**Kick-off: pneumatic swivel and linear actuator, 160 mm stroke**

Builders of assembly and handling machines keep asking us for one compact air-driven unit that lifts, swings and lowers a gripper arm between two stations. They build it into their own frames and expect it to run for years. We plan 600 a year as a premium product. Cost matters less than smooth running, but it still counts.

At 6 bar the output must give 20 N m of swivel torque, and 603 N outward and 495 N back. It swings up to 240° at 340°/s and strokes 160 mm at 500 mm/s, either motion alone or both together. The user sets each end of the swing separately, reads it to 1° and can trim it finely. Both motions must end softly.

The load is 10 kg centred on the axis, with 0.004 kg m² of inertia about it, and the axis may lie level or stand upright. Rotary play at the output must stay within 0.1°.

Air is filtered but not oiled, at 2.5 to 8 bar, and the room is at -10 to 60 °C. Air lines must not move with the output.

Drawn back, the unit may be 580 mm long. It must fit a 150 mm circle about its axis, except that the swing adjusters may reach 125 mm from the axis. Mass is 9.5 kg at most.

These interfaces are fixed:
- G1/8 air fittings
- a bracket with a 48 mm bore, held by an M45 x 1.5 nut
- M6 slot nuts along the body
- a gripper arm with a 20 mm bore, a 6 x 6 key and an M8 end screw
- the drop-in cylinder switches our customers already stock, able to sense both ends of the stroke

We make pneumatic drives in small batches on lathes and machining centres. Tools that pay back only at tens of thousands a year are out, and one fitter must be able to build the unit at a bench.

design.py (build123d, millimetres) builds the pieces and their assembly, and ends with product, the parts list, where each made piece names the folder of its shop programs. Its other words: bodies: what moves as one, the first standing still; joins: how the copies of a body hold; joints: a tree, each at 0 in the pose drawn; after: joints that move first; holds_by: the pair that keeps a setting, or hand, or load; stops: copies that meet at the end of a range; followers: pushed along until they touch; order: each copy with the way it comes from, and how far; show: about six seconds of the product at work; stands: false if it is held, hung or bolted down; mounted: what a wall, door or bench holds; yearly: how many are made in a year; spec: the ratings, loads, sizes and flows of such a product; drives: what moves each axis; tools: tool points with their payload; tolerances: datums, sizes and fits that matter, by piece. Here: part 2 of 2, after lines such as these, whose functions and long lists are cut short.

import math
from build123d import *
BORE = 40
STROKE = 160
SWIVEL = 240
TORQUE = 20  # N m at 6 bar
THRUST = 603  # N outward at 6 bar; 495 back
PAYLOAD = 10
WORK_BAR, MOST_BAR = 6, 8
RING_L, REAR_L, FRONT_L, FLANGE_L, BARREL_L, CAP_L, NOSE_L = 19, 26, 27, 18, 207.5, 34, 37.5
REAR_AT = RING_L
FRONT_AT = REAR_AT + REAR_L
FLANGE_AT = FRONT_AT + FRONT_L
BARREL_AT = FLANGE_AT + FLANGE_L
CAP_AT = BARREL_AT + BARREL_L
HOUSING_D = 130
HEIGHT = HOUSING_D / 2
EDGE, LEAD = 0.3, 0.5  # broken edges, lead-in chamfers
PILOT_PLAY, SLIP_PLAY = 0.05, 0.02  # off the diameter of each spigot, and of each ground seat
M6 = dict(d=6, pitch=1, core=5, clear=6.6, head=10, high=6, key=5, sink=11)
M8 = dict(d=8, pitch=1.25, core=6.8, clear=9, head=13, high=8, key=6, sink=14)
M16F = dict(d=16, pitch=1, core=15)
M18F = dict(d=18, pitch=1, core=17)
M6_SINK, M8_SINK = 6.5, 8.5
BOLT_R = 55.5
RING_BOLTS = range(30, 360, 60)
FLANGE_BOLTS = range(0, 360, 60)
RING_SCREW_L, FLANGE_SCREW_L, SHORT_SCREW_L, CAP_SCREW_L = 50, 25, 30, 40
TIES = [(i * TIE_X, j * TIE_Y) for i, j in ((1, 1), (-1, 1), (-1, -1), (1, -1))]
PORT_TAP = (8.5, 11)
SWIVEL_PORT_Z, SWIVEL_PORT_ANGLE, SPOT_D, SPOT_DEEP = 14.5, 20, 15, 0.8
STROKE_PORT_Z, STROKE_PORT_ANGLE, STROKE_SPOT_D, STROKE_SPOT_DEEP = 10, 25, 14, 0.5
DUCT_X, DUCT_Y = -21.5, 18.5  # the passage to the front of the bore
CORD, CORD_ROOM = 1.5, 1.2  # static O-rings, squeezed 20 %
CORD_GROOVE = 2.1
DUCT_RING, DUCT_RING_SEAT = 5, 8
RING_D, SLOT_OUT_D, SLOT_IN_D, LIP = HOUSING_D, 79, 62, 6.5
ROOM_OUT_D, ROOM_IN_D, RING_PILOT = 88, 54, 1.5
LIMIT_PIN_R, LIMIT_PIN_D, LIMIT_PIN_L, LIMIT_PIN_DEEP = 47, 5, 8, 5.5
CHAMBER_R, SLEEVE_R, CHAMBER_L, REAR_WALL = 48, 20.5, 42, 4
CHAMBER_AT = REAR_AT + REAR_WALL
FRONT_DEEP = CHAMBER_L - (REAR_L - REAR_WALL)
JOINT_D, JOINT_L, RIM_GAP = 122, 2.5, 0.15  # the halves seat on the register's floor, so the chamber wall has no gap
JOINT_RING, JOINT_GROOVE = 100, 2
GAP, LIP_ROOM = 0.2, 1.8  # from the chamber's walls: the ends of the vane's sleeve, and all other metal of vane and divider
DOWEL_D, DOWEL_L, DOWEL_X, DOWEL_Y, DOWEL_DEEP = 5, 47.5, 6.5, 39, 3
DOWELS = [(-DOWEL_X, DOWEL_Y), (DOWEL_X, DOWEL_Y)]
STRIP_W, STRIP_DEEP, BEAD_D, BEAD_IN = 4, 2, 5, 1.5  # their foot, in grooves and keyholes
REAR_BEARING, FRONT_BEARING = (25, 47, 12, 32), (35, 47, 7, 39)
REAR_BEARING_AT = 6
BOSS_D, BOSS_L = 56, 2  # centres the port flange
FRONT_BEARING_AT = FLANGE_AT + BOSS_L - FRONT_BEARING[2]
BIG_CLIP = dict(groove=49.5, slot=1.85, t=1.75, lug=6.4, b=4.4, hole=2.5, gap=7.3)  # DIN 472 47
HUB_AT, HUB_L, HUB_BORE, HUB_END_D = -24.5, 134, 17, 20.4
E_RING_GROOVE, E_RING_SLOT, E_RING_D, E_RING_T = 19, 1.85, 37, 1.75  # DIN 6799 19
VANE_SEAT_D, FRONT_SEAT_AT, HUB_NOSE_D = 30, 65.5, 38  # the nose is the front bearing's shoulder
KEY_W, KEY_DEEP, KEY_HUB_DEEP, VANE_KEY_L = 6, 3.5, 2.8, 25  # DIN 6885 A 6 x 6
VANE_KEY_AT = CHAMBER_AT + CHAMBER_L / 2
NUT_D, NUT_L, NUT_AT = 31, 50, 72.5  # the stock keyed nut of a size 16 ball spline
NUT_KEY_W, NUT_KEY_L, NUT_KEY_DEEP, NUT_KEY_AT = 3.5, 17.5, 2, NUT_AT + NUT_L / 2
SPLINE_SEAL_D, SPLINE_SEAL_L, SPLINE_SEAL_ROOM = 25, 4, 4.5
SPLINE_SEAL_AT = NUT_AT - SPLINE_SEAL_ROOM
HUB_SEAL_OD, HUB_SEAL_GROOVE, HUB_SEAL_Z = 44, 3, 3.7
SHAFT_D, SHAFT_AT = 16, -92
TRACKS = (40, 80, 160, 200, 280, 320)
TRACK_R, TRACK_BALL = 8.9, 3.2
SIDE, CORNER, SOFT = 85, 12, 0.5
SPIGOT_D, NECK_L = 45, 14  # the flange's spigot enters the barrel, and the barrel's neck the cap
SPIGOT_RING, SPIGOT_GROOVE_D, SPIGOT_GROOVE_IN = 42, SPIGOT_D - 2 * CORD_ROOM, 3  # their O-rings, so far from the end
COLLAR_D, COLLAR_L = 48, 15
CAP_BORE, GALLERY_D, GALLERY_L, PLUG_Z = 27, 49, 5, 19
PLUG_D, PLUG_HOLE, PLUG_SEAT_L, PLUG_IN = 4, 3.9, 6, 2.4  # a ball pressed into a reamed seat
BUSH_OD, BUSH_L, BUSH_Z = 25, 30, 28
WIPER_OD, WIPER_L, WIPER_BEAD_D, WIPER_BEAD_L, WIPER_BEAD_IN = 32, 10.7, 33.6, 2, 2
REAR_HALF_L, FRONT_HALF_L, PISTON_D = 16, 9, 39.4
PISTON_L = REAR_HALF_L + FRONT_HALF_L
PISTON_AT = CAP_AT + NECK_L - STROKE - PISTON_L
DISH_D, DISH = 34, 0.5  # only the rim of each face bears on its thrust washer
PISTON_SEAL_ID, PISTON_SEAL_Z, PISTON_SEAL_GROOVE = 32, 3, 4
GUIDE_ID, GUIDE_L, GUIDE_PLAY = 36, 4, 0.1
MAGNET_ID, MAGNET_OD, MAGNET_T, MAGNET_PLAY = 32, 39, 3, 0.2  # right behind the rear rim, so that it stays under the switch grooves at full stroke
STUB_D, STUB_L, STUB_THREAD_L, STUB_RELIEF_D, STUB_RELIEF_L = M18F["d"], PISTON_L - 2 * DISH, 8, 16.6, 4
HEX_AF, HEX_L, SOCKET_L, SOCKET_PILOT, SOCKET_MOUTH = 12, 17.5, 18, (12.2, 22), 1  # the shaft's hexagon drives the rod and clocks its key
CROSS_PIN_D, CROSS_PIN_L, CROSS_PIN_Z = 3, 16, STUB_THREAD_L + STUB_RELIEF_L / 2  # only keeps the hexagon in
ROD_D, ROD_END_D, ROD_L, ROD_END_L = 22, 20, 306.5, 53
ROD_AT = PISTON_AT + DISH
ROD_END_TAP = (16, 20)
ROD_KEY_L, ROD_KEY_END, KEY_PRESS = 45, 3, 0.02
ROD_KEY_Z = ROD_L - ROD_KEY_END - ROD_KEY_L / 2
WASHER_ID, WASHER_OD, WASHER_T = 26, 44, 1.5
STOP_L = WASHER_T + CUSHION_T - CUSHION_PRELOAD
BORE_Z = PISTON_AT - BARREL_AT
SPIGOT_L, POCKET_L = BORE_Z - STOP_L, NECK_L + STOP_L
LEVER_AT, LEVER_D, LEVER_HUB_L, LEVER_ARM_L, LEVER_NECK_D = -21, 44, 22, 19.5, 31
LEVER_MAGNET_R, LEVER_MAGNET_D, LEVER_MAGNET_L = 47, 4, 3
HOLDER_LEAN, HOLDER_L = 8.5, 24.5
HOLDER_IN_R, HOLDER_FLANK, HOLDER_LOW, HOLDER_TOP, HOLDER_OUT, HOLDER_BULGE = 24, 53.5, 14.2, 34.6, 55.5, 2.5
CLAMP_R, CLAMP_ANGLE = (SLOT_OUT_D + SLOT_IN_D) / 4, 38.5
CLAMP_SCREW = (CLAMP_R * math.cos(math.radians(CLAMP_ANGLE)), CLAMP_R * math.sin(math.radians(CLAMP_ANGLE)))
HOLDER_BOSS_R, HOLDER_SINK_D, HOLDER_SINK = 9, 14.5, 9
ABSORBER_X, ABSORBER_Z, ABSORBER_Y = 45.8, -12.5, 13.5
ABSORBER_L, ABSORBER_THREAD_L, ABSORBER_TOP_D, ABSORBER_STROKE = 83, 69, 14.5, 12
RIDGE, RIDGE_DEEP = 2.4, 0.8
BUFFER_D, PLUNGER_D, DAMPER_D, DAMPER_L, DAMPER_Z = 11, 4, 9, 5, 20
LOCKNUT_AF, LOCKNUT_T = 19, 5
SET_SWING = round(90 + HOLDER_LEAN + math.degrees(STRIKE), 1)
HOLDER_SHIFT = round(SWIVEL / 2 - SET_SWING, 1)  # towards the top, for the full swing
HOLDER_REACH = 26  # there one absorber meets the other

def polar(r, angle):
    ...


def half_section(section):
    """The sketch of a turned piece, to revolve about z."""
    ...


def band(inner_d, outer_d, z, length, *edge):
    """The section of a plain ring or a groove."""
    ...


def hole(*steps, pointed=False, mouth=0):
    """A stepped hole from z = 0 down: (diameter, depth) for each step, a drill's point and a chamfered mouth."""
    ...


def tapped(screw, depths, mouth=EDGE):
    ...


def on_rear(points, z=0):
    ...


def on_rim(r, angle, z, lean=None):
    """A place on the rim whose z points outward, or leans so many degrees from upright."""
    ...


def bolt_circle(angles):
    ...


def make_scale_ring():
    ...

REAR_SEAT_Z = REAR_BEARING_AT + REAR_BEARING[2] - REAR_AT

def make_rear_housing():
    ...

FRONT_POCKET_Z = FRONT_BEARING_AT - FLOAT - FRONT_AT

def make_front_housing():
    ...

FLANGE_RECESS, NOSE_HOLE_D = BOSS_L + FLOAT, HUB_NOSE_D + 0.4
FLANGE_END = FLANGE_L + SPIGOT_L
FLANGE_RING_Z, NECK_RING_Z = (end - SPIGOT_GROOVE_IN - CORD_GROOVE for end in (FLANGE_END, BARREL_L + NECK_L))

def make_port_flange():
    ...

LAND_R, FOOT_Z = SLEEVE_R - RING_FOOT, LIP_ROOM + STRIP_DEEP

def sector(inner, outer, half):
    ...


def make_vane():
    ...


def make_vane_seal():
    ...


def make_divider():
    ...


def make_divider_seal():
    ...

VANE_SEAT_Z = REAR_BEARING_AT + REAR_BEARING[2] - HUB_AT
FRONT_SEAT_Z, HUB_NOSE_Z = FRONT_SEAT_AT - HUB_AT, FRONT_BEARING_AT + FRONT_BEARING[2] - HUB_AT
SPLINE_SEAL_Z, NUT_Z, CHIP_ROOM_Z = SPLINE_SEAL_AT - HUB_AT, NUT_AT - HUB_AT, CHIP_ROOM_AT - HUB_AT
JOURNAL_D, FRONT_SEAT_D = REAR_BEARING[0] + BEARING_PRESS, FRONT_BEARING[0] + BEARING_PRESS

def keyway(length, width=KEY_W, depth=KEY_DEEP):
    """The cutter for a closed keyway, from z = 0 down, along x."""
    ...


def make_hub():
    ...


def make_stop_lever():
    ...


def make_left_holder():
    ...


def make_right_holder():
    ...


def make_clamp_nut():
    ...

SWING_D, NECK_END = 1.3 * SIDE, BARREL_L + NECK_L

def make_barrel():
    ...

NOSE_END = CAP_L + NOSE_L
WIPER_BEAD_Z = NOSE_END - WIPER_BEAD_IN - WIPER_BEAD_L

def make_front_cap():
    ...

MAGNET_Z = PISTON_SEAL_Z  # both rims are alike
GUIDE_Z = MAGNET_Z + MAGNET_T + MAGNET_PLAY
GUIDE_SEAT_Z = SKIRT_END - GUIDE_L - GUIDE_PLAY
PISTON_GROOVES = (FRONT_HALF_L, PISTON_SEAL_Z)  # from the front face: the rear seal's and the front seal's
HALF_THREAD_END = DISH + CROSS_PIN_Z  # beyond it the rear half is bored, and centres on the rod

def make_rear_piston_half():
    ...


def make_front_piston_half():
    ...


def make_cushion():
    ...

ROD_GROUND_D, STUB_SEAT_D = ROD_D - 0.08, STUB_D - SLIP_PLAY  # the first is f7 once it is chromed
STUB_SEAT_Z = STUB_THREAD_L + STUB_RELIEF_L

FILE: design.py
ROD_SECTION = [  # M18 x 1 for the rear piston half, then the seat of both halves
    (0, 0), (STUB_D / 2, 0, LEAD), (STUB_D / 2, STUB_SEAT_Z), (STUB_SEAT_D / 2, STUB_SEAT_Z), (STUB_SEAT_D / 2, STUB_L), (ROD_GROUND_D / 2, STUB_L, EDGE / 2),
    (ROD_GROUND_D / 2, ROD_L - ROD_END_L, LEAD), (ROD_END_D / 2, ROD_L - ROD_END_L), (ROD_END_D / 2, ROD_L, LEAD), (0, ROD_L)]


def make_piston_rod():
    with BuildPart() as rod:
        revolve(half_section(ROD_SECTION), axis=Axis.Z)
        revolve(half_section(band(STUB_RELIEF_D, ROD_D, STUB_THREAD_L, STUB_RELIEF_L)), axis=Axis.Z, mode=Mode.SUBTRACT)
        with Locations(*on_rear([(0, 0)])):
            add(hole(SOCKET_PILOT, pointed=True, mouth=SOCKET_MOUTH), mode=Mode.SUBTRACT)
        with BuildSketch():
            RegularPolygon(HEX_AF / 2, 6, major_radius=False)
        extrude(amount=SOCKET_L, mode=Mode.SUBTRACT)
        with Locations((0, 0, ROD_L)):  # for the screw that holds the user's arm on
            add(tapped(M8, ROD_END_TAP), mode=Mode.SUBTRACT)
        with Locations(on_rim(ROD_END_D / 2, 0, ROD_KEY_Z)):
            add(keyway(ROD_KEY_L, KEY_W - KEY_PRESS), mode=Mode.SUBTRACT)
        with Locations(on_rim(ROD_D / 2, 0, CROSS_PIN_Z)):
            add(hole((CROSS_PIN_D, ROD_D + 1)), mode=Mode.SUBTRACT)
    return rod.part


def spline_section(z=0, wider=0, play=None):
    """The shaft's section, wider on the radius; its tracks move out with it, or leave only so much play."""
    with BuildSketch(Plane.XY.offset(z)) as section:
        Circle(SHAFT_D / 2 + wider)
        with Locations(*[polar(TRACK_R + (wider if play is None else 0), a) for a in TRACKS]):
            Circle(TRACK_BALL / 2 - (play or 0), mode=Mode.SUBTRACT)
    return section.sketch


LIP_SQUEEZE = 0.25  # on the radius, at each lip of a bought seal
HEEL_L, HEEL_PLAY, HEEL_GRIP = 1.5, 0.4, 0.05  # the spline seal's heel is clear of the shaft, and just sits in the hub
CUP_BEND, CUP_EDGE_Z, CUP_ROOT, CUP_TIP = 0.2, 3.6, 0.8, 0.3  # its two lips: how far they bend, where they touch, how thick they are
CUP_BORE = [(0, HEEL_PLAY), (HEEL_L, HEEL_PLAY), (CUP_EDGE_Z, -CUP_BEND), (SPLINE_SEAL_L, CUP_TIP - CUP_BEND)]


def make_spline_seal():
    heel, edge = SPLINE_SEAL_D / 2 + HEEL_GRIP, SPLINE_SEAL_D / 2 + CUP_BEND
    with BuildPart() as seal:  # a U-cup whose inner lip follows the tracks
        revolve(half_section([(0, 0), (heel, 0), (heel, HEEL_L), (edge, CUP_EDGE_Z), (edge - CUP_TIP, SPLINE_SEAL_L), (edge - 2 * CUP_TIP, SPLINE_SEAL_L),
                              (heel - CUP_ROOT, HEEL_L), (0, HEEL_L)]), axis=Axis.Z)
        loft([spline_section(HEEL_L, HEEL_PLAY + CUP_ROOT), spline_section(SPLINE_SEAL_L, 2 * CUP_TIP - CUP_BEND)], ruled=True)
        loft([spline_section(*level) for level in CUP_BORE], ruled=True, mode=Mode.SUBTRACT)
    return seal.part


# ---------------------------------------------------------------- bought parts

SHAFT_L = ROD_AT - SHAFT_AT


def make_spline_shaft():
    with BuildPart() as shaft:
        with BuildSketch(Plane.XY.offset(SHAFT_L)):
            RegularPolygon((HEX_AF - SLIP_PLAY) / 2, 6, major_radius=False)
        extrude(amount=HEX_L)
        chamfer(shaft.faces().sort_by(Axis.Z)[-1].edges(), LEAD)
        extrude(spline_section(LEAD), amount=SHAFT_L - LEAD)
        loft([spline_section(0, -LEAD), spline_section(LEAD)], ruled=True)  # a chamfer that follows the tracks leads it into its seal
        with Locations(on_rim(HEX_AF / 2, 0, SHAFT_L + CROSS_PIN_Z)):
            add(hole((CROSS_PIN_D, HEX_AF + 1)), mode=Mode.SUBTRACT)
    return shaft.part


def make_spline_nut():
    with BuildPart() as nut:
        r = (NUT_D - SLIP_PLAY) / 2
        revolve(half_section([(0, 0), (r, 0, LEAD), (r, NUT_L, LEAD), (0, NUT_L)]), axis=Axis.Z)
        extrude(spline_section(0, 0.2, 0.01), amount=NUT_L, mode=Mode.SUBTRACT)
        with Locations(on_rim(NUT_D / 2, 0, NUT_L / 2)):
            add(keyway(NUT_KEY_L, NUT_KEY_W, NUT_KEY_DEEP), mode=Mode.SUBTRACT)
    return nut.part


def make_absorber_body():
    r, top = M16F["d"] / 2, ABSORBER_TOP_D / 2
    first = HOLDER_TOP + 2 * LOCKNUT_T - ABSORBER_Y + 0.5
    grooves = [(r - RIDGE_DEEP * (k % 2), first + k * RIDGE / 2) for k in range(2 * int((ABSORBER_THREAD_L - first) / RIDGE) + 1)]
    with BuildPart() as body:
        revolve(half_section([
            (BUFFER_D / 2 + 0.1, 0), (r, 0, LEAD), *grooves, (r, ABSORBER_THREAD_L - LEAD), (top, ABSORBER_THREAD_L), (top, ABSORBER_L, LEAD),
            (top - 1, ABSORBER_L), (top - 1.2, ABSORBER_L - EDGE), (top - 1.4, ABSORBER_L), (0, ABSORBER_L),
            (0, DAMPER_Z + DAMPER_L + ABSORBER_STROKE), (DAMPER_D / 2, DAMPER_Z + DAMPER_L + ABSORBER_STROKE), (DAMPER_D / 2, DAMPER_Z),
            (PLUNGER_D / 2 + 0.03, DAMPER_Z), (PLUNGER_D / 2 + 0.03, ABSORBER_STROKE + 2), (BUFFER_D / 2 + 0.1, ABSORBER_STROKE + 2)]), axis=Axis.Z)
        with BuildSketch(Plane.XY.offset(ABSORBER_L)):
            RegularPolygon(M6["key"] / 2, 6, major_radius=False, rotation=30)
        extrude(amount=-M6["key"], mode=Mode.SUBTRACT)
    return body.part


def make_absorber_plunger():
    with BuildPart() as plunger:
        revolve(half_section([(0, -ABSORBER_STROKE), (BUFFER_D / 2, -ABSORBER_STROKE, LEAD), (BUFFER_D / 2, 1), (PLUNGER_D / 2, 1), (PLUNGER_D / 2, DAMPER_Z),
                              (DAMPER_D / 2 - 0.03, DAMPER_Z), (DAMPER_D / 2 - 0.03, DAMPER_Z + DAMPER_L), (0, DAMPER_Z + DAMPER_L)]), axis=Axis.Z)
    return plunger.part


def make_locknut():
    with BuildPart() as nut:
        with BuildSketch():
            RegularPolygon(LOCKNUT_AF / 2, 6, major_radius=False, rotation=30)
        extrude(amount=LOCKNUT_T)
        r = LOCKNUT_AF / 2
        revolve(half_section([(M16F["d"] / 2, 0, EDGE), (r, 0), (r + 2, 0.8), (r + 2, LOCKNUT_T - 0.8), (r, LOCKNUT_T), (M16F["d"] / 2, LOCKNUT_T, EDGE)]), axis=Axis.Z, mode=Mode.INTERSECT)
    return nut.part


def cap_screw(size, length):
    r, head, high = size["d"] / 2, size["head"] / 2, size["high"]
    with BuildPart() as screw:
        revolve(half_section([(0, -length), (r, -length, 0.6), (r, 0), (head, 0), (head, high, high / 10), (0, high)]), axis=Axis.Z)
        with BuildSketch(Plane.XY.offset(high)):
            RegularPolygon(size["key"] / 2, 6, major_radius=False, rotation=30)
        extrude(amount=-0.55 * high, mode=Mode.SUBTRACT)
    return screw.part


def plain_ring(inner_d, outer_d, length, *edge):
    with BuildPart() as ring:
        revolve(half_section(band(inner_d, outer_d, 0, length, *edge)), axis=Axis.Z)
    return ring.part


def pin(d, length, edge):
    with BuildPart() as rod:
        revolve(half_section([(0, 0), (d / 2, 0, edge), (d / 2, length, edge), (0, length)]), axis=Axis.Z)
    return rod.part


def spring_pin(d, length):
    with BuildPart() as tube:
        with Locations((0, 0, -length / 2)):
            Cylinder(d / 2, length)
            chamfer(tube.edges().filter_by(GeomType.CIRCLE), 0.75, 0.1 * d)
            Cylinder(0.3 * d, length, mode=Mode.SUBTRACT)
        with Locations((0, -d / 2, -length / 2)):
            Box(0.12 * d, d, length, mode=Mode.SUBTRACT)
    return tube.part


def o_ring(bore):
    with BuildPart() as ring:
        Torus((bore + CORD) / 2, CORD / 2)
    return ring.part


def lip_section(inner_d, outer_d, high):
    """A U-cup with its heel on z = 0 and its lips open to +z, each drawn a little into its seat."""
    r, w = inner_d / 2 - LIP_SQUEEZE, (outer_d - inner_d) / 2 + 2 * LIP_SQUEEZE
    shape = [(0.5, 0.55), (0.3, 1), (0.12, 1), (0, 0.82), (0.05, 0.4), (0.02, 0.06), (0.07, 0), (0.93, 0), (0.98, 0.06), (0.95, 0.4), (1, 0.82), (0.88, 1), (0.7, 1)]
    return [(r + a * w, b * high) for a, b in shape]


def lip_seal(inner_d, outer_d, high):
    with BuildPart() as seal:
        revolve(half_section(lip_section(inner_d, outer_d, high)), axis=Axis.Z)
    return seal.part


def make_rod_seal():
    """Seal and wiper in one, with a bead that snaps into the nose; z = 0 is the floor of its recess."""
    r, out, bead = ROD_D / 2, WIPER_OD / 2, WIPER_BEAD_Z - (NOSE_END - WIPER_L)
    with BuildPart() as seal:
        revolve(half_section([(r + 2, 3), (r + 1.2, 0.3), (r + 0.5, 0.3), (r - LIP_SQUEEZE, 1.2), (r + 0.3, 4), (r + 0.3, WIPER_L - 2), (r - LIP_SQUEEZE, WIPER_L), (r + 0.8, WIPER_L), (r + 1.8, bead + WIPER_BEAD_L),
                              (WIPER_BEAD_D / 2, bead + WIPER_BEAD_L), (WIPER_BEAD_D / 2, bead + 1), (out, bead), (out + 0.6, 0.6), (out - 0.4, 0), (out - 1.2, 0)]), axis=Axis.Z)
    return seal.part


def parallel_key(length, width=KEY_W):
    with BuildPart() as key:
        with BuildSketch():
            SlotOverall(length, width)
        extrude(amount=width)
        chamfer(key.edges().filter_by(Axis.Z, reverse=True), width / 20)
    return key.part


def bore_circlip(size):
    outer = size["groove"] / 2
    reach, across = outer - size["lug"] + size["hole"], size["gap"] / 2 + size["hole"]
    turn = math.asin(across / reach)
    with BuildPart() as ring:
        with BuildSketch() as flat:
            Circle(outer + size["b"])
            with Locations((0, -0.2 * size["b"])):
                Circle(outer - 0.8 * size["b"], mode=Mode.SUBTRACT)
            with Locations(Location((0, 0, 0), (0, 0, math.degrees(turn)))):
                with Locations((-size["gap"] / 4, -outer)):
                    Rectangle(2 * size["hole"] + size["gap"] / 2, 2 * size["lug"])
            mirror(about=Plane.YZ)
            Circle(outer, mode=Mode.INTERSECT)
            Rectangle(size["gap"], 2 * outer, align=(Align.CENTER, Align.MAX), mode=Mode.SUBTRACT)
            fillet(flat.vertices(), 0.2 * size["b"])
            with Locations(*[(side * across, -reach * math.cos(turn)) for side in (-1, 1)]):
                Circle(size["hole"] / 2, mode=Mode.SUBTRACT)
        extrude(amount=size["t"])
    return ring.part


def make_e_ring():
    r, out = E_RING_GROOVE / 2, E_RING_D / 2
    with BuildPart() as ring:
        with BuildSketch() as flat:
            Circle(out)
            Circle(r, mode=Mode.SUBTRACT)
            Polygon((0, 0), polar(r, 58), polar(out + 1, 42), (0, 2 * out), polar(out + 1, -42), polar(r, -58), align=None, mode=Mode.SUBTRACT)
            with PolarLocations(0, 2, 135, 180):  # the reliefs between its three lugs
                add(sector(r - 1, 0.75 * out, 28), mode=Mode.SUBTRACT)
            fillet(flat.vertices().filter_by(lambda v: math.hypot(v.X, v.Y) > r + 1 and abs(v.Y) > 1), 1.5)
        extrude(amount=E_RING_T)
    return ring.part


def make_plug_ball():
    with BuildPart() as ball:
        Sphere(PLUG_D / 2)
    return ball.part


# ---------------------------------------------------------------- assembly

def at(x, turn=0):
    """A piece's origin on the axis at x, turned about it."""
    return Location((x, 0, HEIGHT)) * Plane.YZ.location * Rotation(0, 0, turn)


FLIP = Rotation(180, 0, 0)
HOLDERS = {"left": (1, at(0, HOLDER_LEAN)), "right": (-1, at(0, -HOLDER_LEAN))}


def on_absorber(side, y):
    """A place on an absorber's axis whose z points to its hexagon socket."""
    way, place = HOLDERS[side]
    return place * Location((way * ABSORBER_X, y, ABSORBER_Z), (-90, 0, 0))


if __name__ == "__main__":
    washer, cushion, piston_seal = plain_ring(WASHER_ID, WASHER_OD, WASHER_T), make_cushion(), lip_seal(PISTON_SEAL_ID, BORE, PISTON_SEAL_GROOVE - 0.5)
    clamp_nut, absorber, plunger, locknut = make_clamp_nut(), make_absorber_body(), make_absorber_plunger(), make_locknut()
    ring_screw, flange_screw, short_screw, long_screw = cap_screw(M6, RING_SCREW_L), cap_screw(M6, FLANGE_SCREW_L), cap_screw(M8, SHORT_SCREW_L), cap_screw(M8, CAP_SCREW_L)
    dowel, spigot_ring, duct_ring = pin(DOWEL_D, DOWEL_L, LEAD), o_ring(SPIGOT_RING), o_ring(DUCT_RING)
    piston_ends = [at(PISTON_AT), at(PISTON_AT + PISTON_L) * FLIP]
    seal_heels = [Location((0, 0, PISTON_GROOVES[0])), Location((0, 0, PISTON_GROOVES[1] + PISTON_SEAL_GROOVE)) * FLIP]  # back to back
    bore_ends = [at(PISTON_AT), at(CAP_AT + NECK_L) * FLIP]
    assembly = Compound(children=[
        at(BARREL_AT) * make_barrel(),  # Barrel-1
        at(CAP_AT) * make_front_cap(),  # Front cap-1
        at(FLANGE_AT) * make_port_flange(),  # Port flange-1
        at(FRONT_AT) * make_front_housing(),  # Front housing-1
        at(REAR_AT) * make_rear_housing(),  # Rear housing-1
        at(0) * make_scale_ring(),  # Scale ring-1
        at(CHAMBER_AT) * make_divider(),  # Divider-1
        at(CHAMBER_AT) * make_divider_seal(),  # Divider seal-1
        *[at(CHAMBER_AT + (CHAMBER_L - DOWEL_L) / 2) * Location(p) * dowel for p in DOWELS],  # Divider pin
        at(LIMIT_PIN_DEEP) * Location((0, LIMIT_PIN_R)) * spring_pin(LIMIT_PIN_D, LIMIT_PIN_L),  # Limit pin-1
        *[at(M6_SINK) * place * ring_screw for place in on_rear(bolt_circle(RING_BOLTS))],  # Housing screw
        *[at(BARREL_AT - M6_SINK) * Location(p) * flange_screw for p in bolt_circle(FLANGE_BOLTS)],  # Flange screw
        *[at(FLANGE_AT + M8_SINK) * place * short_screw for place in on_rear(TIES)],  # Barrel screw
        *[at(CAP_AT + CAP_L - M8_SINK) * Location(p) * long_screw for p in TIES],  # Cap screw
        at(FRONT_AT - JOINT_L + CORD_ROOM / 2) * o_ring(JOINT_RING),  # Housing O-ring-1
        *[at(x + CORD_GROOVE / 2) * spigot_ring for x in (FLANGE_AT + FLANGE_RING_Z, BARREL_AT + NECK_RING_Z)],  # Barrel O-ring
        *[at(x) * Location((DUCT_X, DUCT_Y)) * duct_ring for x in (BARREL_AT - CORD_ROOM / 2, CAP_AT + CORD_ROOM / 2)],  # Passage O-ring
        *[end * Location((0, 0, -STOP_L)) * cushion for end in bore_ends],  # Cushion
        *[end * Location((0, 0, -WASHER_T)) * washer for end in bore_ends],  # Thrust washer
        at(CAP_AT + PLUG_Z) * Location((PLUG_IN - SIDE / 2, DUCT_Y)) * make_plug_ball(),  # Plug ball-1
        at(CAP_AT + BUSH_Z) * plain_ring(ROD_D, BUSH_OD, BUSH_L, EDGE),  # Rod bush-1
        at(CAP_AT + NOSE_END - WIPER_L) * make_rod_seal(),  # Rod seal-1
        at(FLANGE_AT + HUB_SEAL_Z) * lip_seal(HUB_NOSE_D, HUB_SEAL_OD, HUB_SEAL_GROOVE - 0.3),  # Hub seal-1
        at(REAR_BEARING_AT) * plain_ring(REAR_BEARING[3] + 0.3, REAR_BEARING[1], REAR_BEARING[2], EDGE),  # Rear bearing outer ring-1
        at(REAR_BEARING_AT) * plain_ring(REAR_BEARING[0], REAR_BEARING[3], REAR_BEARING[2], EDGE),  # Rear bearing inner ring-1
        at(FRONT_BEARING_AT) * plain_ring(FRONT_BEARING[3] + 0.3, FRONT_BEARING[1], FRONT_BEARING[2], EDGE),  # Front bearing outer ring-1
        at(FRONT_BEARING_AT) * plain_ring(FRONT_BEARING[0], FRONT_BEARING[3], FRONT_BEARING[2], EDGE),  # Front bearing inner ring-1
        at(REAR_BEARING_AT - BIG_CLIP["t"]) * bore_circlip(BIG_CLIP),  # Bearing circlip-1
        at(HUB_AT) * make_hub(),  # Hub-1
        at(CHAMBER_AT) * make_vane(),  # Vane-1
        at(CHAMBER_AT) * make_vane_seal(),  # Vane seal-1
        at(VANE_KEY_AT) * on_rim(VANE_SEAT_D / 2 - KEY_DEEP, 180, 0) * parallel_key(VANE_KEY_L),  # Vane key-1
        at(LEVER_AT) * make_stop_lever(),  # Stop lever-1
        at(LEVER_AT + 0.1) * Location((0, -LEVER_MAGNET_R)) * pin(LEVER_MAGNET_D, LEVER_MAGNET_L, 0.15),  # Lever magnet-1
        at(LEVER_AT - E_RING_T) * make_e_ring(),  # Lever circlip-1
        at(NUT_AT) * make_spline_nut(),  # Spline nut-1
        at(NUT_KEY_AT) * on_rim(NUT_D / 2 - NUT_KEY_DEEP, 0, 0) * parallel_key(NUT_KEY_L, NUT_KEY_W),  # Nut key-1
        at(SPLINE_SEAL_AT) * make_spline_seal(),  # Spline seal-1
        at(SHAFT_AT) * make_spline_shaft(),  # Spline shaft-1
        at(ROD_AT) * make_piston_rod(),  # Piston rod-1
        piston_ends[0] * make_rear_piston_half(),  # Rear piston half-1
        piston_ends[1] * make_front_piston_half(),  # Front piston half-1
        *[piston_ends[1] * heel * piston_seal for heel in seal_heels],  # Piston seal
        at(PISTON_AT + GUIDE_Z + GUIDE_PLAY / 2) * plain_ring(GUIDE_ID, BORE - 0.2, GUIDE_L, EDGE),  # Guide ring-1
        at(PISTON_AT + MAGNET_Z + MAGNET_PLAY / 2) * plain_ring(MAGNET_ID + 0.1, MAGNET_OD, MAGNET_T, EDGE),  # Piston magnet-1
        at(PISTON_AT + REAR_HALF_L + CORD_ROOM / 2) * o_ring(STUB_D),  # Piston O-ring-1
        at(ROD_AT + CROSS_PIN_Z) * on_rim(CROSS_PIN_L / 2, 0, 0) * spring_pin(CROSS_PIN_D, CROSS_PIN_L),  # Cross pin-1
        at(ROD_AT + ROD_KEY_Z) * on_rim(ROD_END_D / 2 - KEY_DEEP, 0, 0) * parallel_key(ROD_KEY_L),  # Rod key-1
        HOLDERS["left"][1] * make_left_holder(),  # Left holder-1
        HOLDERS["right"][1] * make_right_holder(),  # Right holder-1
        *[at(LIP, way * (HOLDER_LEAN + CLAMP_ANGLE - 90)) * clamp_nut for way, _ in HOLDERS.values()],  # Clamp nut
        *[place * on_rear([(way * CLAMP_SCREW[0], CLAMP_SCREW[1])], HOLDER_SINK - HOLDER_L)[0] * short_screw for way, place in HOLDERS.values()],  # Clamp screw
        *[on_absorber(side, ABSORBER_Y) * absorber for side in HOLDERS],  # Shock absorber
        *[on_absorber(side, ABSORBER_Y) * plunger for side in HOLDERS],  # Absorber plunger
        *[on_absorber(side, HOLDER_TOP + k * LOCKNUT_T) * locknut for side in HOLDERS for k in (0, 1)],  # Locknut
    ])


# ---------------------------------------------------------------- product

def copies(name, *numbers):
    return [f"{name}-{n}" for n in (numbers if len(numbers) > 1 else range(1, numbers[0] + 1))]


def point(place):
    return [round(v, 3) for v in place.position]


def along(side):
    """The way an absorber points."""
    y, z = polar(1, -HOLDERS[side][0] * HOLDER_LEAN)
    return [0, y, z]


def in_port(x, angle):
    return at(x) * on_rim(HOUSING_D / 2 - PORT_TAP[0] / 2, angle, 0)


def air(port, chamber, bore=3):
    return {"of": "air", "bar": WORK_BAR, "in": point(port), "out": point(chamber), "bore": bore}


def made(folder, material, finish, **more):
    return {"folder": folder, "material": material, "finish": finish, **more}


def bought(name, material, finish, grams, **more):
    return {"bought": name, "material": material, "finish": finish, "grams": grams, **more}


def thread(male, size, start, end):
    return [{"male": male, "d": size["d"], "pitch": size["pitch"], "from": [0, 0, start], "to": [0, 0, end]}]


def put(names, way, travel):
    return {"put": [names] if isinstance(names, str) else names, "from": way, "travel": travel}


def drawing(datums, *features):
    return {"general": "ISO 2768-mK", **({"datums": datums} if datums else {}), "features": list(features)}


def fit(d, z, size, **more):
    """A diameter about the piece's axis."""
    return {"at": [d / 2, 0, z], "size": size, **more}


def flat(r, z, place, **more):
    """A face square to the piece's axis."""
    return {"at": [0, -r, z], "place": place, **more}


ALUMINIUM, ANODISED, BRIGHT = "aluminium 6061-T6", "anodised aluminium", "zinc steel"
SPLINE = "ball spline 16, six tracks, keyed nut 31 x 50, 60 N m dynamic, 110 N m static"  # its maker grinds the hexagon on the shaft's end
ABSORBER = "hydraulic shock absorber M16x1, 12 mm stroke, 10 J, self-compensating, with return spring and fixed stop"
THIN_BEARING = "ball bearing 61807, 35 x 47 x 7"
AXIS, CENTRE = [1, 0, 0], [0, 0, HEIGHT]
FRONT, REAR, ABOVE, BELOW, NEAR = [1, 0, 0], [-1, 0, 0], [0, 0, 1], [0, 0, -1], [0, -1, 0]
WIDEST = {"left stop": HOLDER_SHIFT, "right stop": -HOLDER_SHIFT}

product = {
    "name": "Pneumatic swivel and linear actuator, size 40, 160 mm stroke",
    "yearly": 600,
    "pieces": {
        "Barrel": made("barrel", "aluminium 6063-T6", ANODISED),
        "Front cap": made("front_cap", "aluminium 6063-T6", ANODISED),
        "Port flange": made("port_flange", ALUMINIUM, ANODISED),
        "Front housing": made("front_housing", ALUMINIUM, ANODISED),
        "Rear housing": made("rear_housing", ALUMINIUM, ANODISED),
        "Scale ring": made("scale_ring", ALUMINIUM, ANODISED),
        "Divider": made("divider", ALUMINIUM, "aluminium"),
        "Divider seal": made("divider_seal", "TPU", "blue rubber"),
        "Vane": made("vane", ALUMINIUM, ANODISED),
        "Vane seal": made("vane_seal", "TPU", "blue rubber"),
        "Hub": made("hub", "alloy steel 42CrMo4", "ground steel"),
        "Stop lever": made("stop_lever", "alloy steel 42CrMo4", BRIGHT),
        "Left holder": made("left_holder", "cast steel", BRIGHT),
        "Right holder": made("right_holder", "cast steel", BRIGHT),
        "Clamp nut": made("clamp_nut", "structural steel S355", "blackened steel"),
        "Piston rod": made("piston_rod", "steel C45", "chrome", threads=thread(True, M18F, 0, STUB_THREAD_L)),
        "Rear piston half": made("rear_piston_half", ALUMINIUM, ANODISED, threads=thread(False, M18F, DISH, HALF_THREAD_END)),
        "Front piston half": made("front_piston_half", ALUMINIUM, ANODISED),
        "Cushion": made("cushion", "TPU", "blue rubber"),
        "Spline seal": made("spline_seal", "TPU", "blue rubber"),
        "Spline shaft": bought(SPLINE, "bearing steel", "ground steel", 350),
        "Spline nut": bought(SPLINE, "bearing steel", "ground steel", 165),
        "Shock absorber": bought(ABSORBER, "steel", BRIGHT, 80, threads=thread(True, M16F, 0, ABSORBER_THREAD_L)),
        "Absorber plunger": bought(ABSORBER, "steel with an acetal buffer", "black plastic", 8),
        "Locknut": bought("thin hexagon nut M16x1, 19 across flats, 5 thick", "steel", BRIGHT, 4.3, threads=thread(False, M16F, 0, LOCKNUT_T)),
        "Rear bearing outer ring": {"bought": "BEARING 6005"},
        "Rear bearing inner ring": {"bought": "BEARING 6005"},
        "Front bearing outer ring": bought(THIN_BEARING, "bearing steel", "ground steel", 18),
        "Front bearing inner ring": bought(THIN_BEARING, "bearing steel", "ground steel", 11),
        "Bearing circlip": bought("bore circlip DIN 472 47 x 1.75, groove 49.5 x 1.85", "spring steel", "blackened spring steel", 6.5, flexible=True),
        "Lever circlip": bought("circlip DIN 6799 19, E-clip 37 x 1.75", "spring steel", BRIGHT, 6.5),
        "Thrust washer": bought("composite thrust washer 26 x 44 x 1.5, PTFE face", "mild steel strip with sintered bronze and PTFE lining", "tin-plated steel", 11),
        "Rod bush": bought("wrapped composite bush 22 x 25 x 30", "mild steel strip with sintered bronze and PTFE lining", "tin-plated steel", 25),
        "Rod seal": bought("pneumatic rod seal and wiper 22 x 32 x 10.7, polyurethane u-cup", "TPU", "blue rubber", 3),
        "Hub seal": bought("pneumatic rotary seal 38 x 44 x 2.7, polyurethane u-cup", "TPU", "blue rubber", 1.1),
        "Piston seal": bought("pneumatic piston seal 32 x 40 x 3.5, polyurethane u-cup", "TPU", "blue rubber", 1.5),
        "Guide ring": bought("piston guide ring 36 x 40 x 4, PTFE composite", "PTFE", "dark grey plastic", 2),
        "Piston magnet": bought("ring magnet 39 x 32 x 3, plastic-bonded NdFeB, 0.65 T, coated, magnetised along", "bonded NdFeB", "dark grey", 7),
        "Lever magnet": {"bought": "MAGNET 4x3"},
        "Plug ball": {"bought": "BALL 4"},
        "Vane key": bought("parallel key DIN6885 A 6 x 6 x 25, steel C45", "steel C45", "bright steel", 6.7),
        "Rod key": bought("parallel key DIN6885 A 6 x 6 x 45, steel C45, zinc plated", "steel C45", BRIGHT, 12.3),
        "Nut key": bought("parallel key 3.5 x 3.5 x 17.5, as sold with the spline nut", "steel C45", "bright steel", 1.6),
        "Cross pin": bought("slotted spring pin ISO 8752 3 x 16, heavy duty, 6.32 kN", "spring steel", "blackened spring steel", 0.6),
        "Limit pin": bought("slotted spring pin ISO 8752 5 x 8, heavy duty", "spring steel", "steel", 0.7),
        "Divider pin": bought("ground steel pin 5 x 47.5, cut to length", "steel C45", "bright steel", 7.3),
        "Housing O-ring": {"bought": "ORING 100x1.5"},
        "Barrel O-ring": {"bought": "ORING 42x1.5"},
        "Piston O-ring": {"bought": "ORING 18x1.5"},
        "Passage O-ring": {"bought": "ORING 5x1.5"},
        "Housing screw": {"bought": "ISO4762 M6x50", "finish": BRIGHT},
        "Flange screw": {"bought": "ISO4762 M6x25", "finish": BRIGHT},
        "Barrel screw": {"bought": "ISO4762 M8x30", "finish": BRIGHT},
        "Clamp screw": {"bought": "ISO4762 M8x30", "finish": BRIGHT},
        "Cap screw": {"bought": "ISO4762 M8x40", "finish": BRIGHT},
    },
    "bodies": {
        "frame": ["Barrel-1"],
        "rotor": ["Hub-1", "Vane-1", "Vane seal-1", "Vane key-1", "Stop lever-1", "Lever magnet-1", "Lever circlip-1", "Spline nut-1", "Nut key-1",
                  "Spline seal-1", "Rear bearing inner ring-1", "Front bearing inner ring-1"],
        "rod": ["Piston rod-1", "Spline shaft-1", "Rear piston half-1", "Front piston half-1", *copies("Piston seal", 2), "Guide ring-1", "Piston magnet-1",
                "Piston O-ring-1", "Cross pin-1", "Rod key-1"],
        "left holder": ["Left holder-1", "Clamp nut-1", "Clamp screw-1", "Shock absorber-1", *copies("Locknut", 1, 2)],
        "right holder": ["Right holder-1", "Clamp nut-2", "Clamp screw-2", "Shock absorber-2", *copies("Locknut", 3, 4)],
        "left plunger": ["Absorber plunger-1"],
        "right plunger": ["Absorber plunger-2"],
    },

    "joins": [
        ["Vane seal-1", "Vane-1", "overmould"], ["Divider seal-1", "Divider-1", "overmould"],
        ["Rod bush-1", "Front cap-1", "press"], ["Plug ball-1", "Front cap-1", "press"], ["Rod seal-1", "Front cap-1", "snap"], ["Lever circlip-1", "Hub-1", "snap"],
        ["Limit pin-1", "Scale ring-1", "press"], ["Cross pin-1", "Piston rod-1", "press"], ["Rod key-1", "Piston rod-1", "press"],
        ["Front bearing inner ring-1", "Hub-1", "press"], ["Rear bearing inner ring-1", "Hub-1", "press"],
        ["Lever magnet-1", "Stop lever-1", "glue"], ["Spline nut-1", "Hub-1", "glue"], ["Spline shaft-1", "Piston rod-1", "glue"],
        ["Stop lever-1", "Hub-1", "glue"],  # retaining compound takes up the play of key, hexagon and lever teeth
    ],
    "joints": [
        {"name": "swivel", "type": "hinge", "on": "frame", "moves": "rotor", "at": CENTRE, "axis": AXIS, "range": [-SWIVEL / 2, SWIVEL / 2], "after": WIDEST},
        {"name": "stroke", "type": "slide", "on": "rotor", "moves": "rod", "at": [PISTON_AT, 0, HEIGHT], "axis": AXIS, "range": [0, STROKE]},
        {"name": "left stop", "type": "hinge", "on": "frame", "moves": "left holder", "at": CENTRE, "axis": AXIS, "range": [-SET_SWING, HOLDER_REACH], "holds_by": ["Clamp nut-1", "Scale ring-1"]},
        {"name": "right stop", "type": "hinge", "on": "frame", "moves": "right holder", "at": CENTRE, "axis": AXIS, "range": [-HOLDER_REACH, SET_SWING], "holds_by": ["Clamp nut-2", "Scale ring-1"]},
        *[{"name": f"{side} absorber", "type": "slide", "on": f"{side} holder", "moves": f"{side} plunger", "at": point(on_absorber(side, ABSORBER_Y)), "axis": along(side),
           "range": [0, ABSORBER_STROKE]} for side in HOLDERS],
    ],
    "followers": [{"joint": f"{side} absorber", "between": [f"Absorber plunger-{k}", "Stop lever-1"], "toward": -1} for k, side in enumerate(HOLDERS, 1)],
    "stops": [
        {"joint": "stroke", "at": 0, "between": ["Rear piston half-1", "Thrust washer-1"]},
        {"joint": "stroke", "at": STROKE, "between": ["Front piston half-1", "Thrust washer-2"]},
        {"joint": "swivel", "at": SWIVEL / 2, "between": ["Stop lever-1", "Shock absorber-1"]},
        {"joint": "swivel", "at": -SWIVEL / 2, "between": ["Stop lever-1", "Shock absorber-2"]},
    ],
    # Supply: air at 2.5 to 8 bar from the host machine's two 5/2 valves; the unit has no electric part and no cable.
    # In the box: two pilot-operated check valves G1/8 with hand release, one for each stroke port.
    # Swivel: the two G1/8 ports of the rear housing open on either side of the divider.
    # Stroke: the far port of the flange opens behind the piston; the near one feeds the barrel's passage and the cap's gallery.
    "drives": [
        {"joint": "swivel", "by": ["Rear housing-1", "Vane-1"], "rated": TORQUE, "peak": round(TORQUE * MOST_BAR / WORK_BAR, 1), "speed": 340},
        {"joint": "stroke", "by": ["Barrel-1", "Front piston half-1"], "rated": THRUST, "peak": THRUST * MOST_BAR / WORK_BAR, "speed": 500, "with": "swivel"},  # the piston turns in the barrel
    ],
    "tools": [{"on": "Piston rod-1", "at": [ROD_AT + ROD_L, 0, HEIGHT], "payload_kg": PAYLOAD}],
    # Chamber, bore, shaft, rod, thrust washers and every seal are greased for life (lithium soap, NLGI 2, fit for polyurethane).
    # So greased, all seals take about 2.0 N m at 6 bar, and a loaded thrust washer 0.5 more. Its PTFE face looks to the piston.
    "order": [
        put("Hub-1", FRONT, 10),
        put(["Front bearing outer ring-1", "Front bearing inner ring-1"], REAR, 110),  # pressed up to the nose
        put("Spline seal-1", FRONT, 55),
        {"group": "nut", "steps": [put("Spline nut-1", FRONT, 10), put("Nut key-1", ABOVE, 10)]},
        put("@nut", FRONT, 50),
        put("Front housing-1", REAR, 110),
        put("Vane key-1", BELOW, 8),
        {"group": "divider", "steps": [put("Divider-1", FRONT, 10), put("Divider seal-1", FRONT, 10)]},
        {"group": "vane", "steps": [put("Vane-1", FRONT, 10), put("Vane seal-1", FRONT, 10), put("@divider", ABOVE, 15)]},
        put("@vane", REAR, 100),
        put(copies("Divider pin", 2), REAR, 55),
        put("Housing O-ring-1", REAR, 80), put("Rear housing-1", REAR, 80),
        put(["Rear bearing outer ring-1", "Rear bearing inner ring-1"], REAR, 55), put("Bearing circlip-1", REAR, 40),
        put(copies("Clamp nut", 2), ABOVE, 50),
        put("Scale ring-1", REAR, 55), put("Limit pin-1", REAR, 15), put(copies("Housing screw", 6), REAR, 65),
        {"group": "barrel", "steps": [
            put("Barrel-1", FRONT, 10), put("Thrust washer-1", REAR, 45), put("Cushion-1", REAR, 45),
            {"group": "flange", "steps": [put("Port flange-1", FRONT, 10), put("Hub seal-1", REAR, 15), put(["Barrel O-ring-1", "Passage O-ring-1"], FRONT, 35)]},
            put("@flange", REAR, 40), put(copies("Barrel screw", 4), REAR, 45), put("Barrel O-ring-2", FRONT, 15)]},
        put("@barrel", FRONT, 60), put(copies("Flange screw", 6), FRONT, 35),
        {"group": "rod", "steps": [
            put("Piston rod-1", FRONT, 10),
            put("Spline shaft-1", REAR, 25), put("Cross pin-1", ABOVE, 25),
            {"group": "front piston half", "steps": [put("Front piston half-1", FRONT, 10), put("Piston seal-2", FRONT, 15), put("Piston seal-1", REAR, 15), put("Guide ring-1", REAR, 10)]},
            put("@front piston half", REAR, 250), put("Piston O-ring-1", REAR, 245),
            {"group": "rear piston half", "steps": [put("Rear piston half-1", FRONT, 10), put("Piston magnet-1", FRONT, 20)]},
            put("@rear piston half", REAR, 245)]},  # tightened to 25 N m, with thread lock
        put("@rod", FRONT, 415),  # keyway up while the vane points down
        {"group": "cap", "steps": [put("Front cap-1", FRONT, 10), put("Rod bush-1", REAR, 70), put("Rod seal-1", FRONT, 20), put("Plug ball-1", NEAR, 10),
                                   put("Cushion-2", REAR, 30), put("Thrust washer-2", REAR, 25), put("Passage O-ring-2", REAR, 15)]},
        put("@cap", FRONT, 150), put(copies("Cap screw", 4), FRONT, 55),
        {"group": "lever", "steps": [put("Stop lever-1", FRONT, 10), put("Lever magnet-1", REAR, 10)]},
        put("@lever", REAR, 110), put("Lever circlip-1", BELOW, 30),
        put(["Left holder-1", "Right holder-1"], REAR, 30), put(copies("Clamp screw", 2), REAR, 45),
        *[step for k, side in enumerate(HOLDERS, 1) for step in (
            put([f"Shock absorber-{k}", f"Absorber plunger-{k}"], along(side), 45), put(f"Locknut-{2 * k - 1}", along(side), 70), put(f"Locknut-{2 * k}", along(side), 70))],
        put("Rod key-1", ABOVE, 15),
    ],
    "show": [
        {"move": {"swivel": -SET_SWING}, "seconds": 0.8}, {"move": {"stroke": STROKE}, "seconds": 0.8}, {"move": {"swivel": SET_SWING}, "seconds": 1.4},
        {"move": {"stroke": 0}, "seconds": 0.8}, {"move": {"stroke": STROKE, "swivel": -SET_SWING}, "seconds": 1.4}, {"move": {"stroke": 0, "swivel": 0}, "seconds": 0.9},
    ],
    "tolerances": {  # the vane's end play is 0.4, plus or minus 0.09
        "Barrel": drawing([[0, -SIDE / 3, 0], [0, BORE / 2, BARREL_L / 2]],
                          fit(BORE, BARREL_L / 2, "H9", ra=0.4), fit(SPIGOT_D, BORE_Z / 2, "H8", position=0.05, ra=0.8), fit(SPIGOT_D - PILOT_PLAY, BARREL_L + NECK_L / 4, "h7", position=0.05),
                          fit(SPIGOT_GROOVE_D, NECK_RING_Z + CORD_GROOVE / 2, "h9"), flat(SPIGOT_D / 2 - 1, BORE_Z, 0.05), flat(BORE / 2 + 1, NECK_END, 0.1)),
        "Front cap": drawing([[0, -SIDE / 3, 0], [0, -SPIGOT_D / 2, NECK_L / 2]],
                             fit(SPIGOT_D, NECK_L / 2, "H8", ra=0.8), fit(BUSH_OD, BUSH_Z + BUSH_L / 2, "H7", position=0.03), fit(WIPER_OD, NOSE_END - WIPER_L + 2, "H9"),
                             fit(COLLAR_D, CAP_L + COLLAR_L / 2, "h8", position=0.05), flat(BORE / 2, POCKET_L, 0.05)),
        "Port flange": drawing([[0, -BOSS_D * 0.7, 0], [0, -BOSS_D / 2, FLANGE_RECESS / 2]],
                               fit(BOSS_D, FLANGE_RECESS / 2, "H7"), fit(SPIGOT_D - PILOT_PLAY, FLANGE_L + SPIGOT_L / 2, "h7", position=0.03), fit(HUB_SEAL_OD, HUB_SEAL_Z + HUB_SEAL_GROOVE / 2, "H9"),
                               fit(SPIGOT_GROOVE_D, FLANGE_RING_Z + CORD_GROOVE / 2, "h9"), flat(BOSS_D * 0.7, FLANGE_L, 0.05), flat(BORE / 2, FLANGE_END, 0.05)),
        "Rear housing": drawing([[0, BOLT_R, REAR_L - JOINT_L], [0, JOINT_D / 2, REAR_L - JOINT_L / 2]],
                                fit(JOINT_D, REAR_L - JOINT_L / 2, "H7"), fit(REAR_BEARING[1], REAR_SEAT_Z - REAR_BEARING[2] / 2, "H7", position=0.03),
                                fit(2 * CHAMBER_R, REAR_L / 2, "H8", position=0.03, ra=0.4), fit(ROOM_OUT_D - PILOT_PLAY, -RING_PILOT / 2, "h8"), flat(CLAMP_R, REAR_WALL, 0.03, ra=0.4)),
        "Front housing": drawing([[0, BOLT_R, -JOINT_L], [0, (JOINT_D - PILOT_PLAY) / 2, -JOINT_L / 2]],
                                 fit(JOINT_D - PILOT_PLAY, -JOINT_L / 2, "h7"), fit(FRONT_BEARING[1], FRONT_POCKET_Z + FRONT_BEARING[2] / 2, "H7", position=0.03),
                                 fit(2 * CHAMBER_R, FRONT_DEEP / 2, "H8", position=0.03, ra=0.4), fit(BOSS_D - PILOT_PLAY, FRONT_L + BOSS_L / 2, "h7", position=0.03), flat(CLAMP_R, FRONT_DEEP, 0.03, ra=0.4)),
        "Scale ring": drawing([[0, BOLT_R, RING_L], [0, ROOM_OUT_D / 2, RING_L - RING_PILOT]], fit(ROOM_OUT_D, RING_L - RING_PILOT, "H8")),
        "Vane": drawing([[LAND_R - 1, 0, GAP], [VANE_SEAT_D / 2, 0, CHAMBER_L / 2]],
                        fit(VANE_SEAT_D, CHAMBER_L / 2, "H7"), fit(2 * SLEEVE_R, CHAMBER_L / 2, "h9", ra=0.4), {"at": [LAND_R - 1, 0, CHAMBER_L - GAP], "place": 0.03}),
        "Divider": drawing([[STRIP_W, CLAMP_R, LIP_ROOM]], {"at": [STRIP_W, CLAMP_R, CHAMBER_L - LIP_ROOM], "place": 0.05}),
        "Hub": drawing([], fit(JOURNAL_D, VANE_SEAT_Z - REAR_BEARING[2] / 2, "js5"), fit(FRONT_SEAT_D, HUB_NOSE_Z - FRONT_BEARING[2] / 2, "js5"), fit(VANE_SEAT_D - SLIP_PLAY, VANE_KEY_AT - HUB_AT, "h6"),
                       fit(HUB_NOSE_D, NUT_Z + NUT_L / 2, "h8", ra=0.2), fit(NUT_D, NUT_Z + NUT_L / 2, "H6"), fit(SPLINE_SEAL_D, SPLINE_SEAL_Z + HEEL_L, "H9", ra=0.8)),
        "Piston rod": drawing([], fit(ROD_GROUND_D, ROD_L / 2, "js7", ra=0.2), fit(ROD_END_D, ROD_KEY_Z, "h7"), fit(STUB_SEAT_D, STUB_L - FRONT_HALF_L / 2, "h6")),
        "Rear piston half": drawing([], fit(STUB_D, (HALF_THREAD_END + REAR_HALF_L) / 2, "H7"), fit(MAGNET_ID, MAGNET_Z + MAGNET_T / 2, "h9")),
        "Front piston half": drawing([], fit(STUB_D, PISTON_SEAL_Z, "H7"), fit(GUIDE_ID, GUIDE_SEAT_Z + GUIDE_L / 2, "h8"),
                                     *[fit(PISTON_SEAL_ID, z + PISTON_SEAL_GROOVE / 2, "h9") for z in PISTON_GROOVES]),
    },
    "stands": False,
    "mounted": ["Barrel-1"],
    "spec": {
        "grams": 8250,
        "celsius": [-10, 60],
        "mates": [["Rear housing-1", "G1/8"], ["Port flange-1", "G1/8"], ["Front cap-1", "M45x1.5"]],
        "flows": [
            *[air(in_port(REAR_AT + SWIVEL_PORT_Z, side * SWIVEL_PORT_ANGLE), at(VANE_KEY_AT) * on_rim(CLAMP_R, side * 90, 0)) for side in (-1, 1)],
            air(in_port(FLANGE_AT + STROKE_PORT_Z, STROKE_PORT_ANGLE), at((NUT_AT + NUT_L + PISTON_AT) / 2) * on_rim((SHAFT_D + WASHER_ID) / 4, 0, 0), 1),
            air(in_port(FLANGE_AT + STROKE_PORT_Z, -STROKE_PORT_ANGLE), at(ROD_AT + STROKE / 2) * on_rim((BORE + ROD_D) / 4, 0, 0), 2),
        ],
        "loads": [{"in": name, "bar": MOST_BAR} for name in ("Barrel-1", "Rear housing-1", "Front housing-1")] + [
            {"joint": "swivel", "newton_metres": round(TORQUE * MOST_BAR / WORK_BAR, 1)}, {"joint": "stroke", "newtons": THRUST * MOST_BAR / WORK_BAR},
            {"on": "Piston rod-1", "newtons": PAYLOAD * 9.81, "way": BELOW, "at": [ROD_AT + ROD_KEY_Z, 0, HEIGHT]}],
    },
}
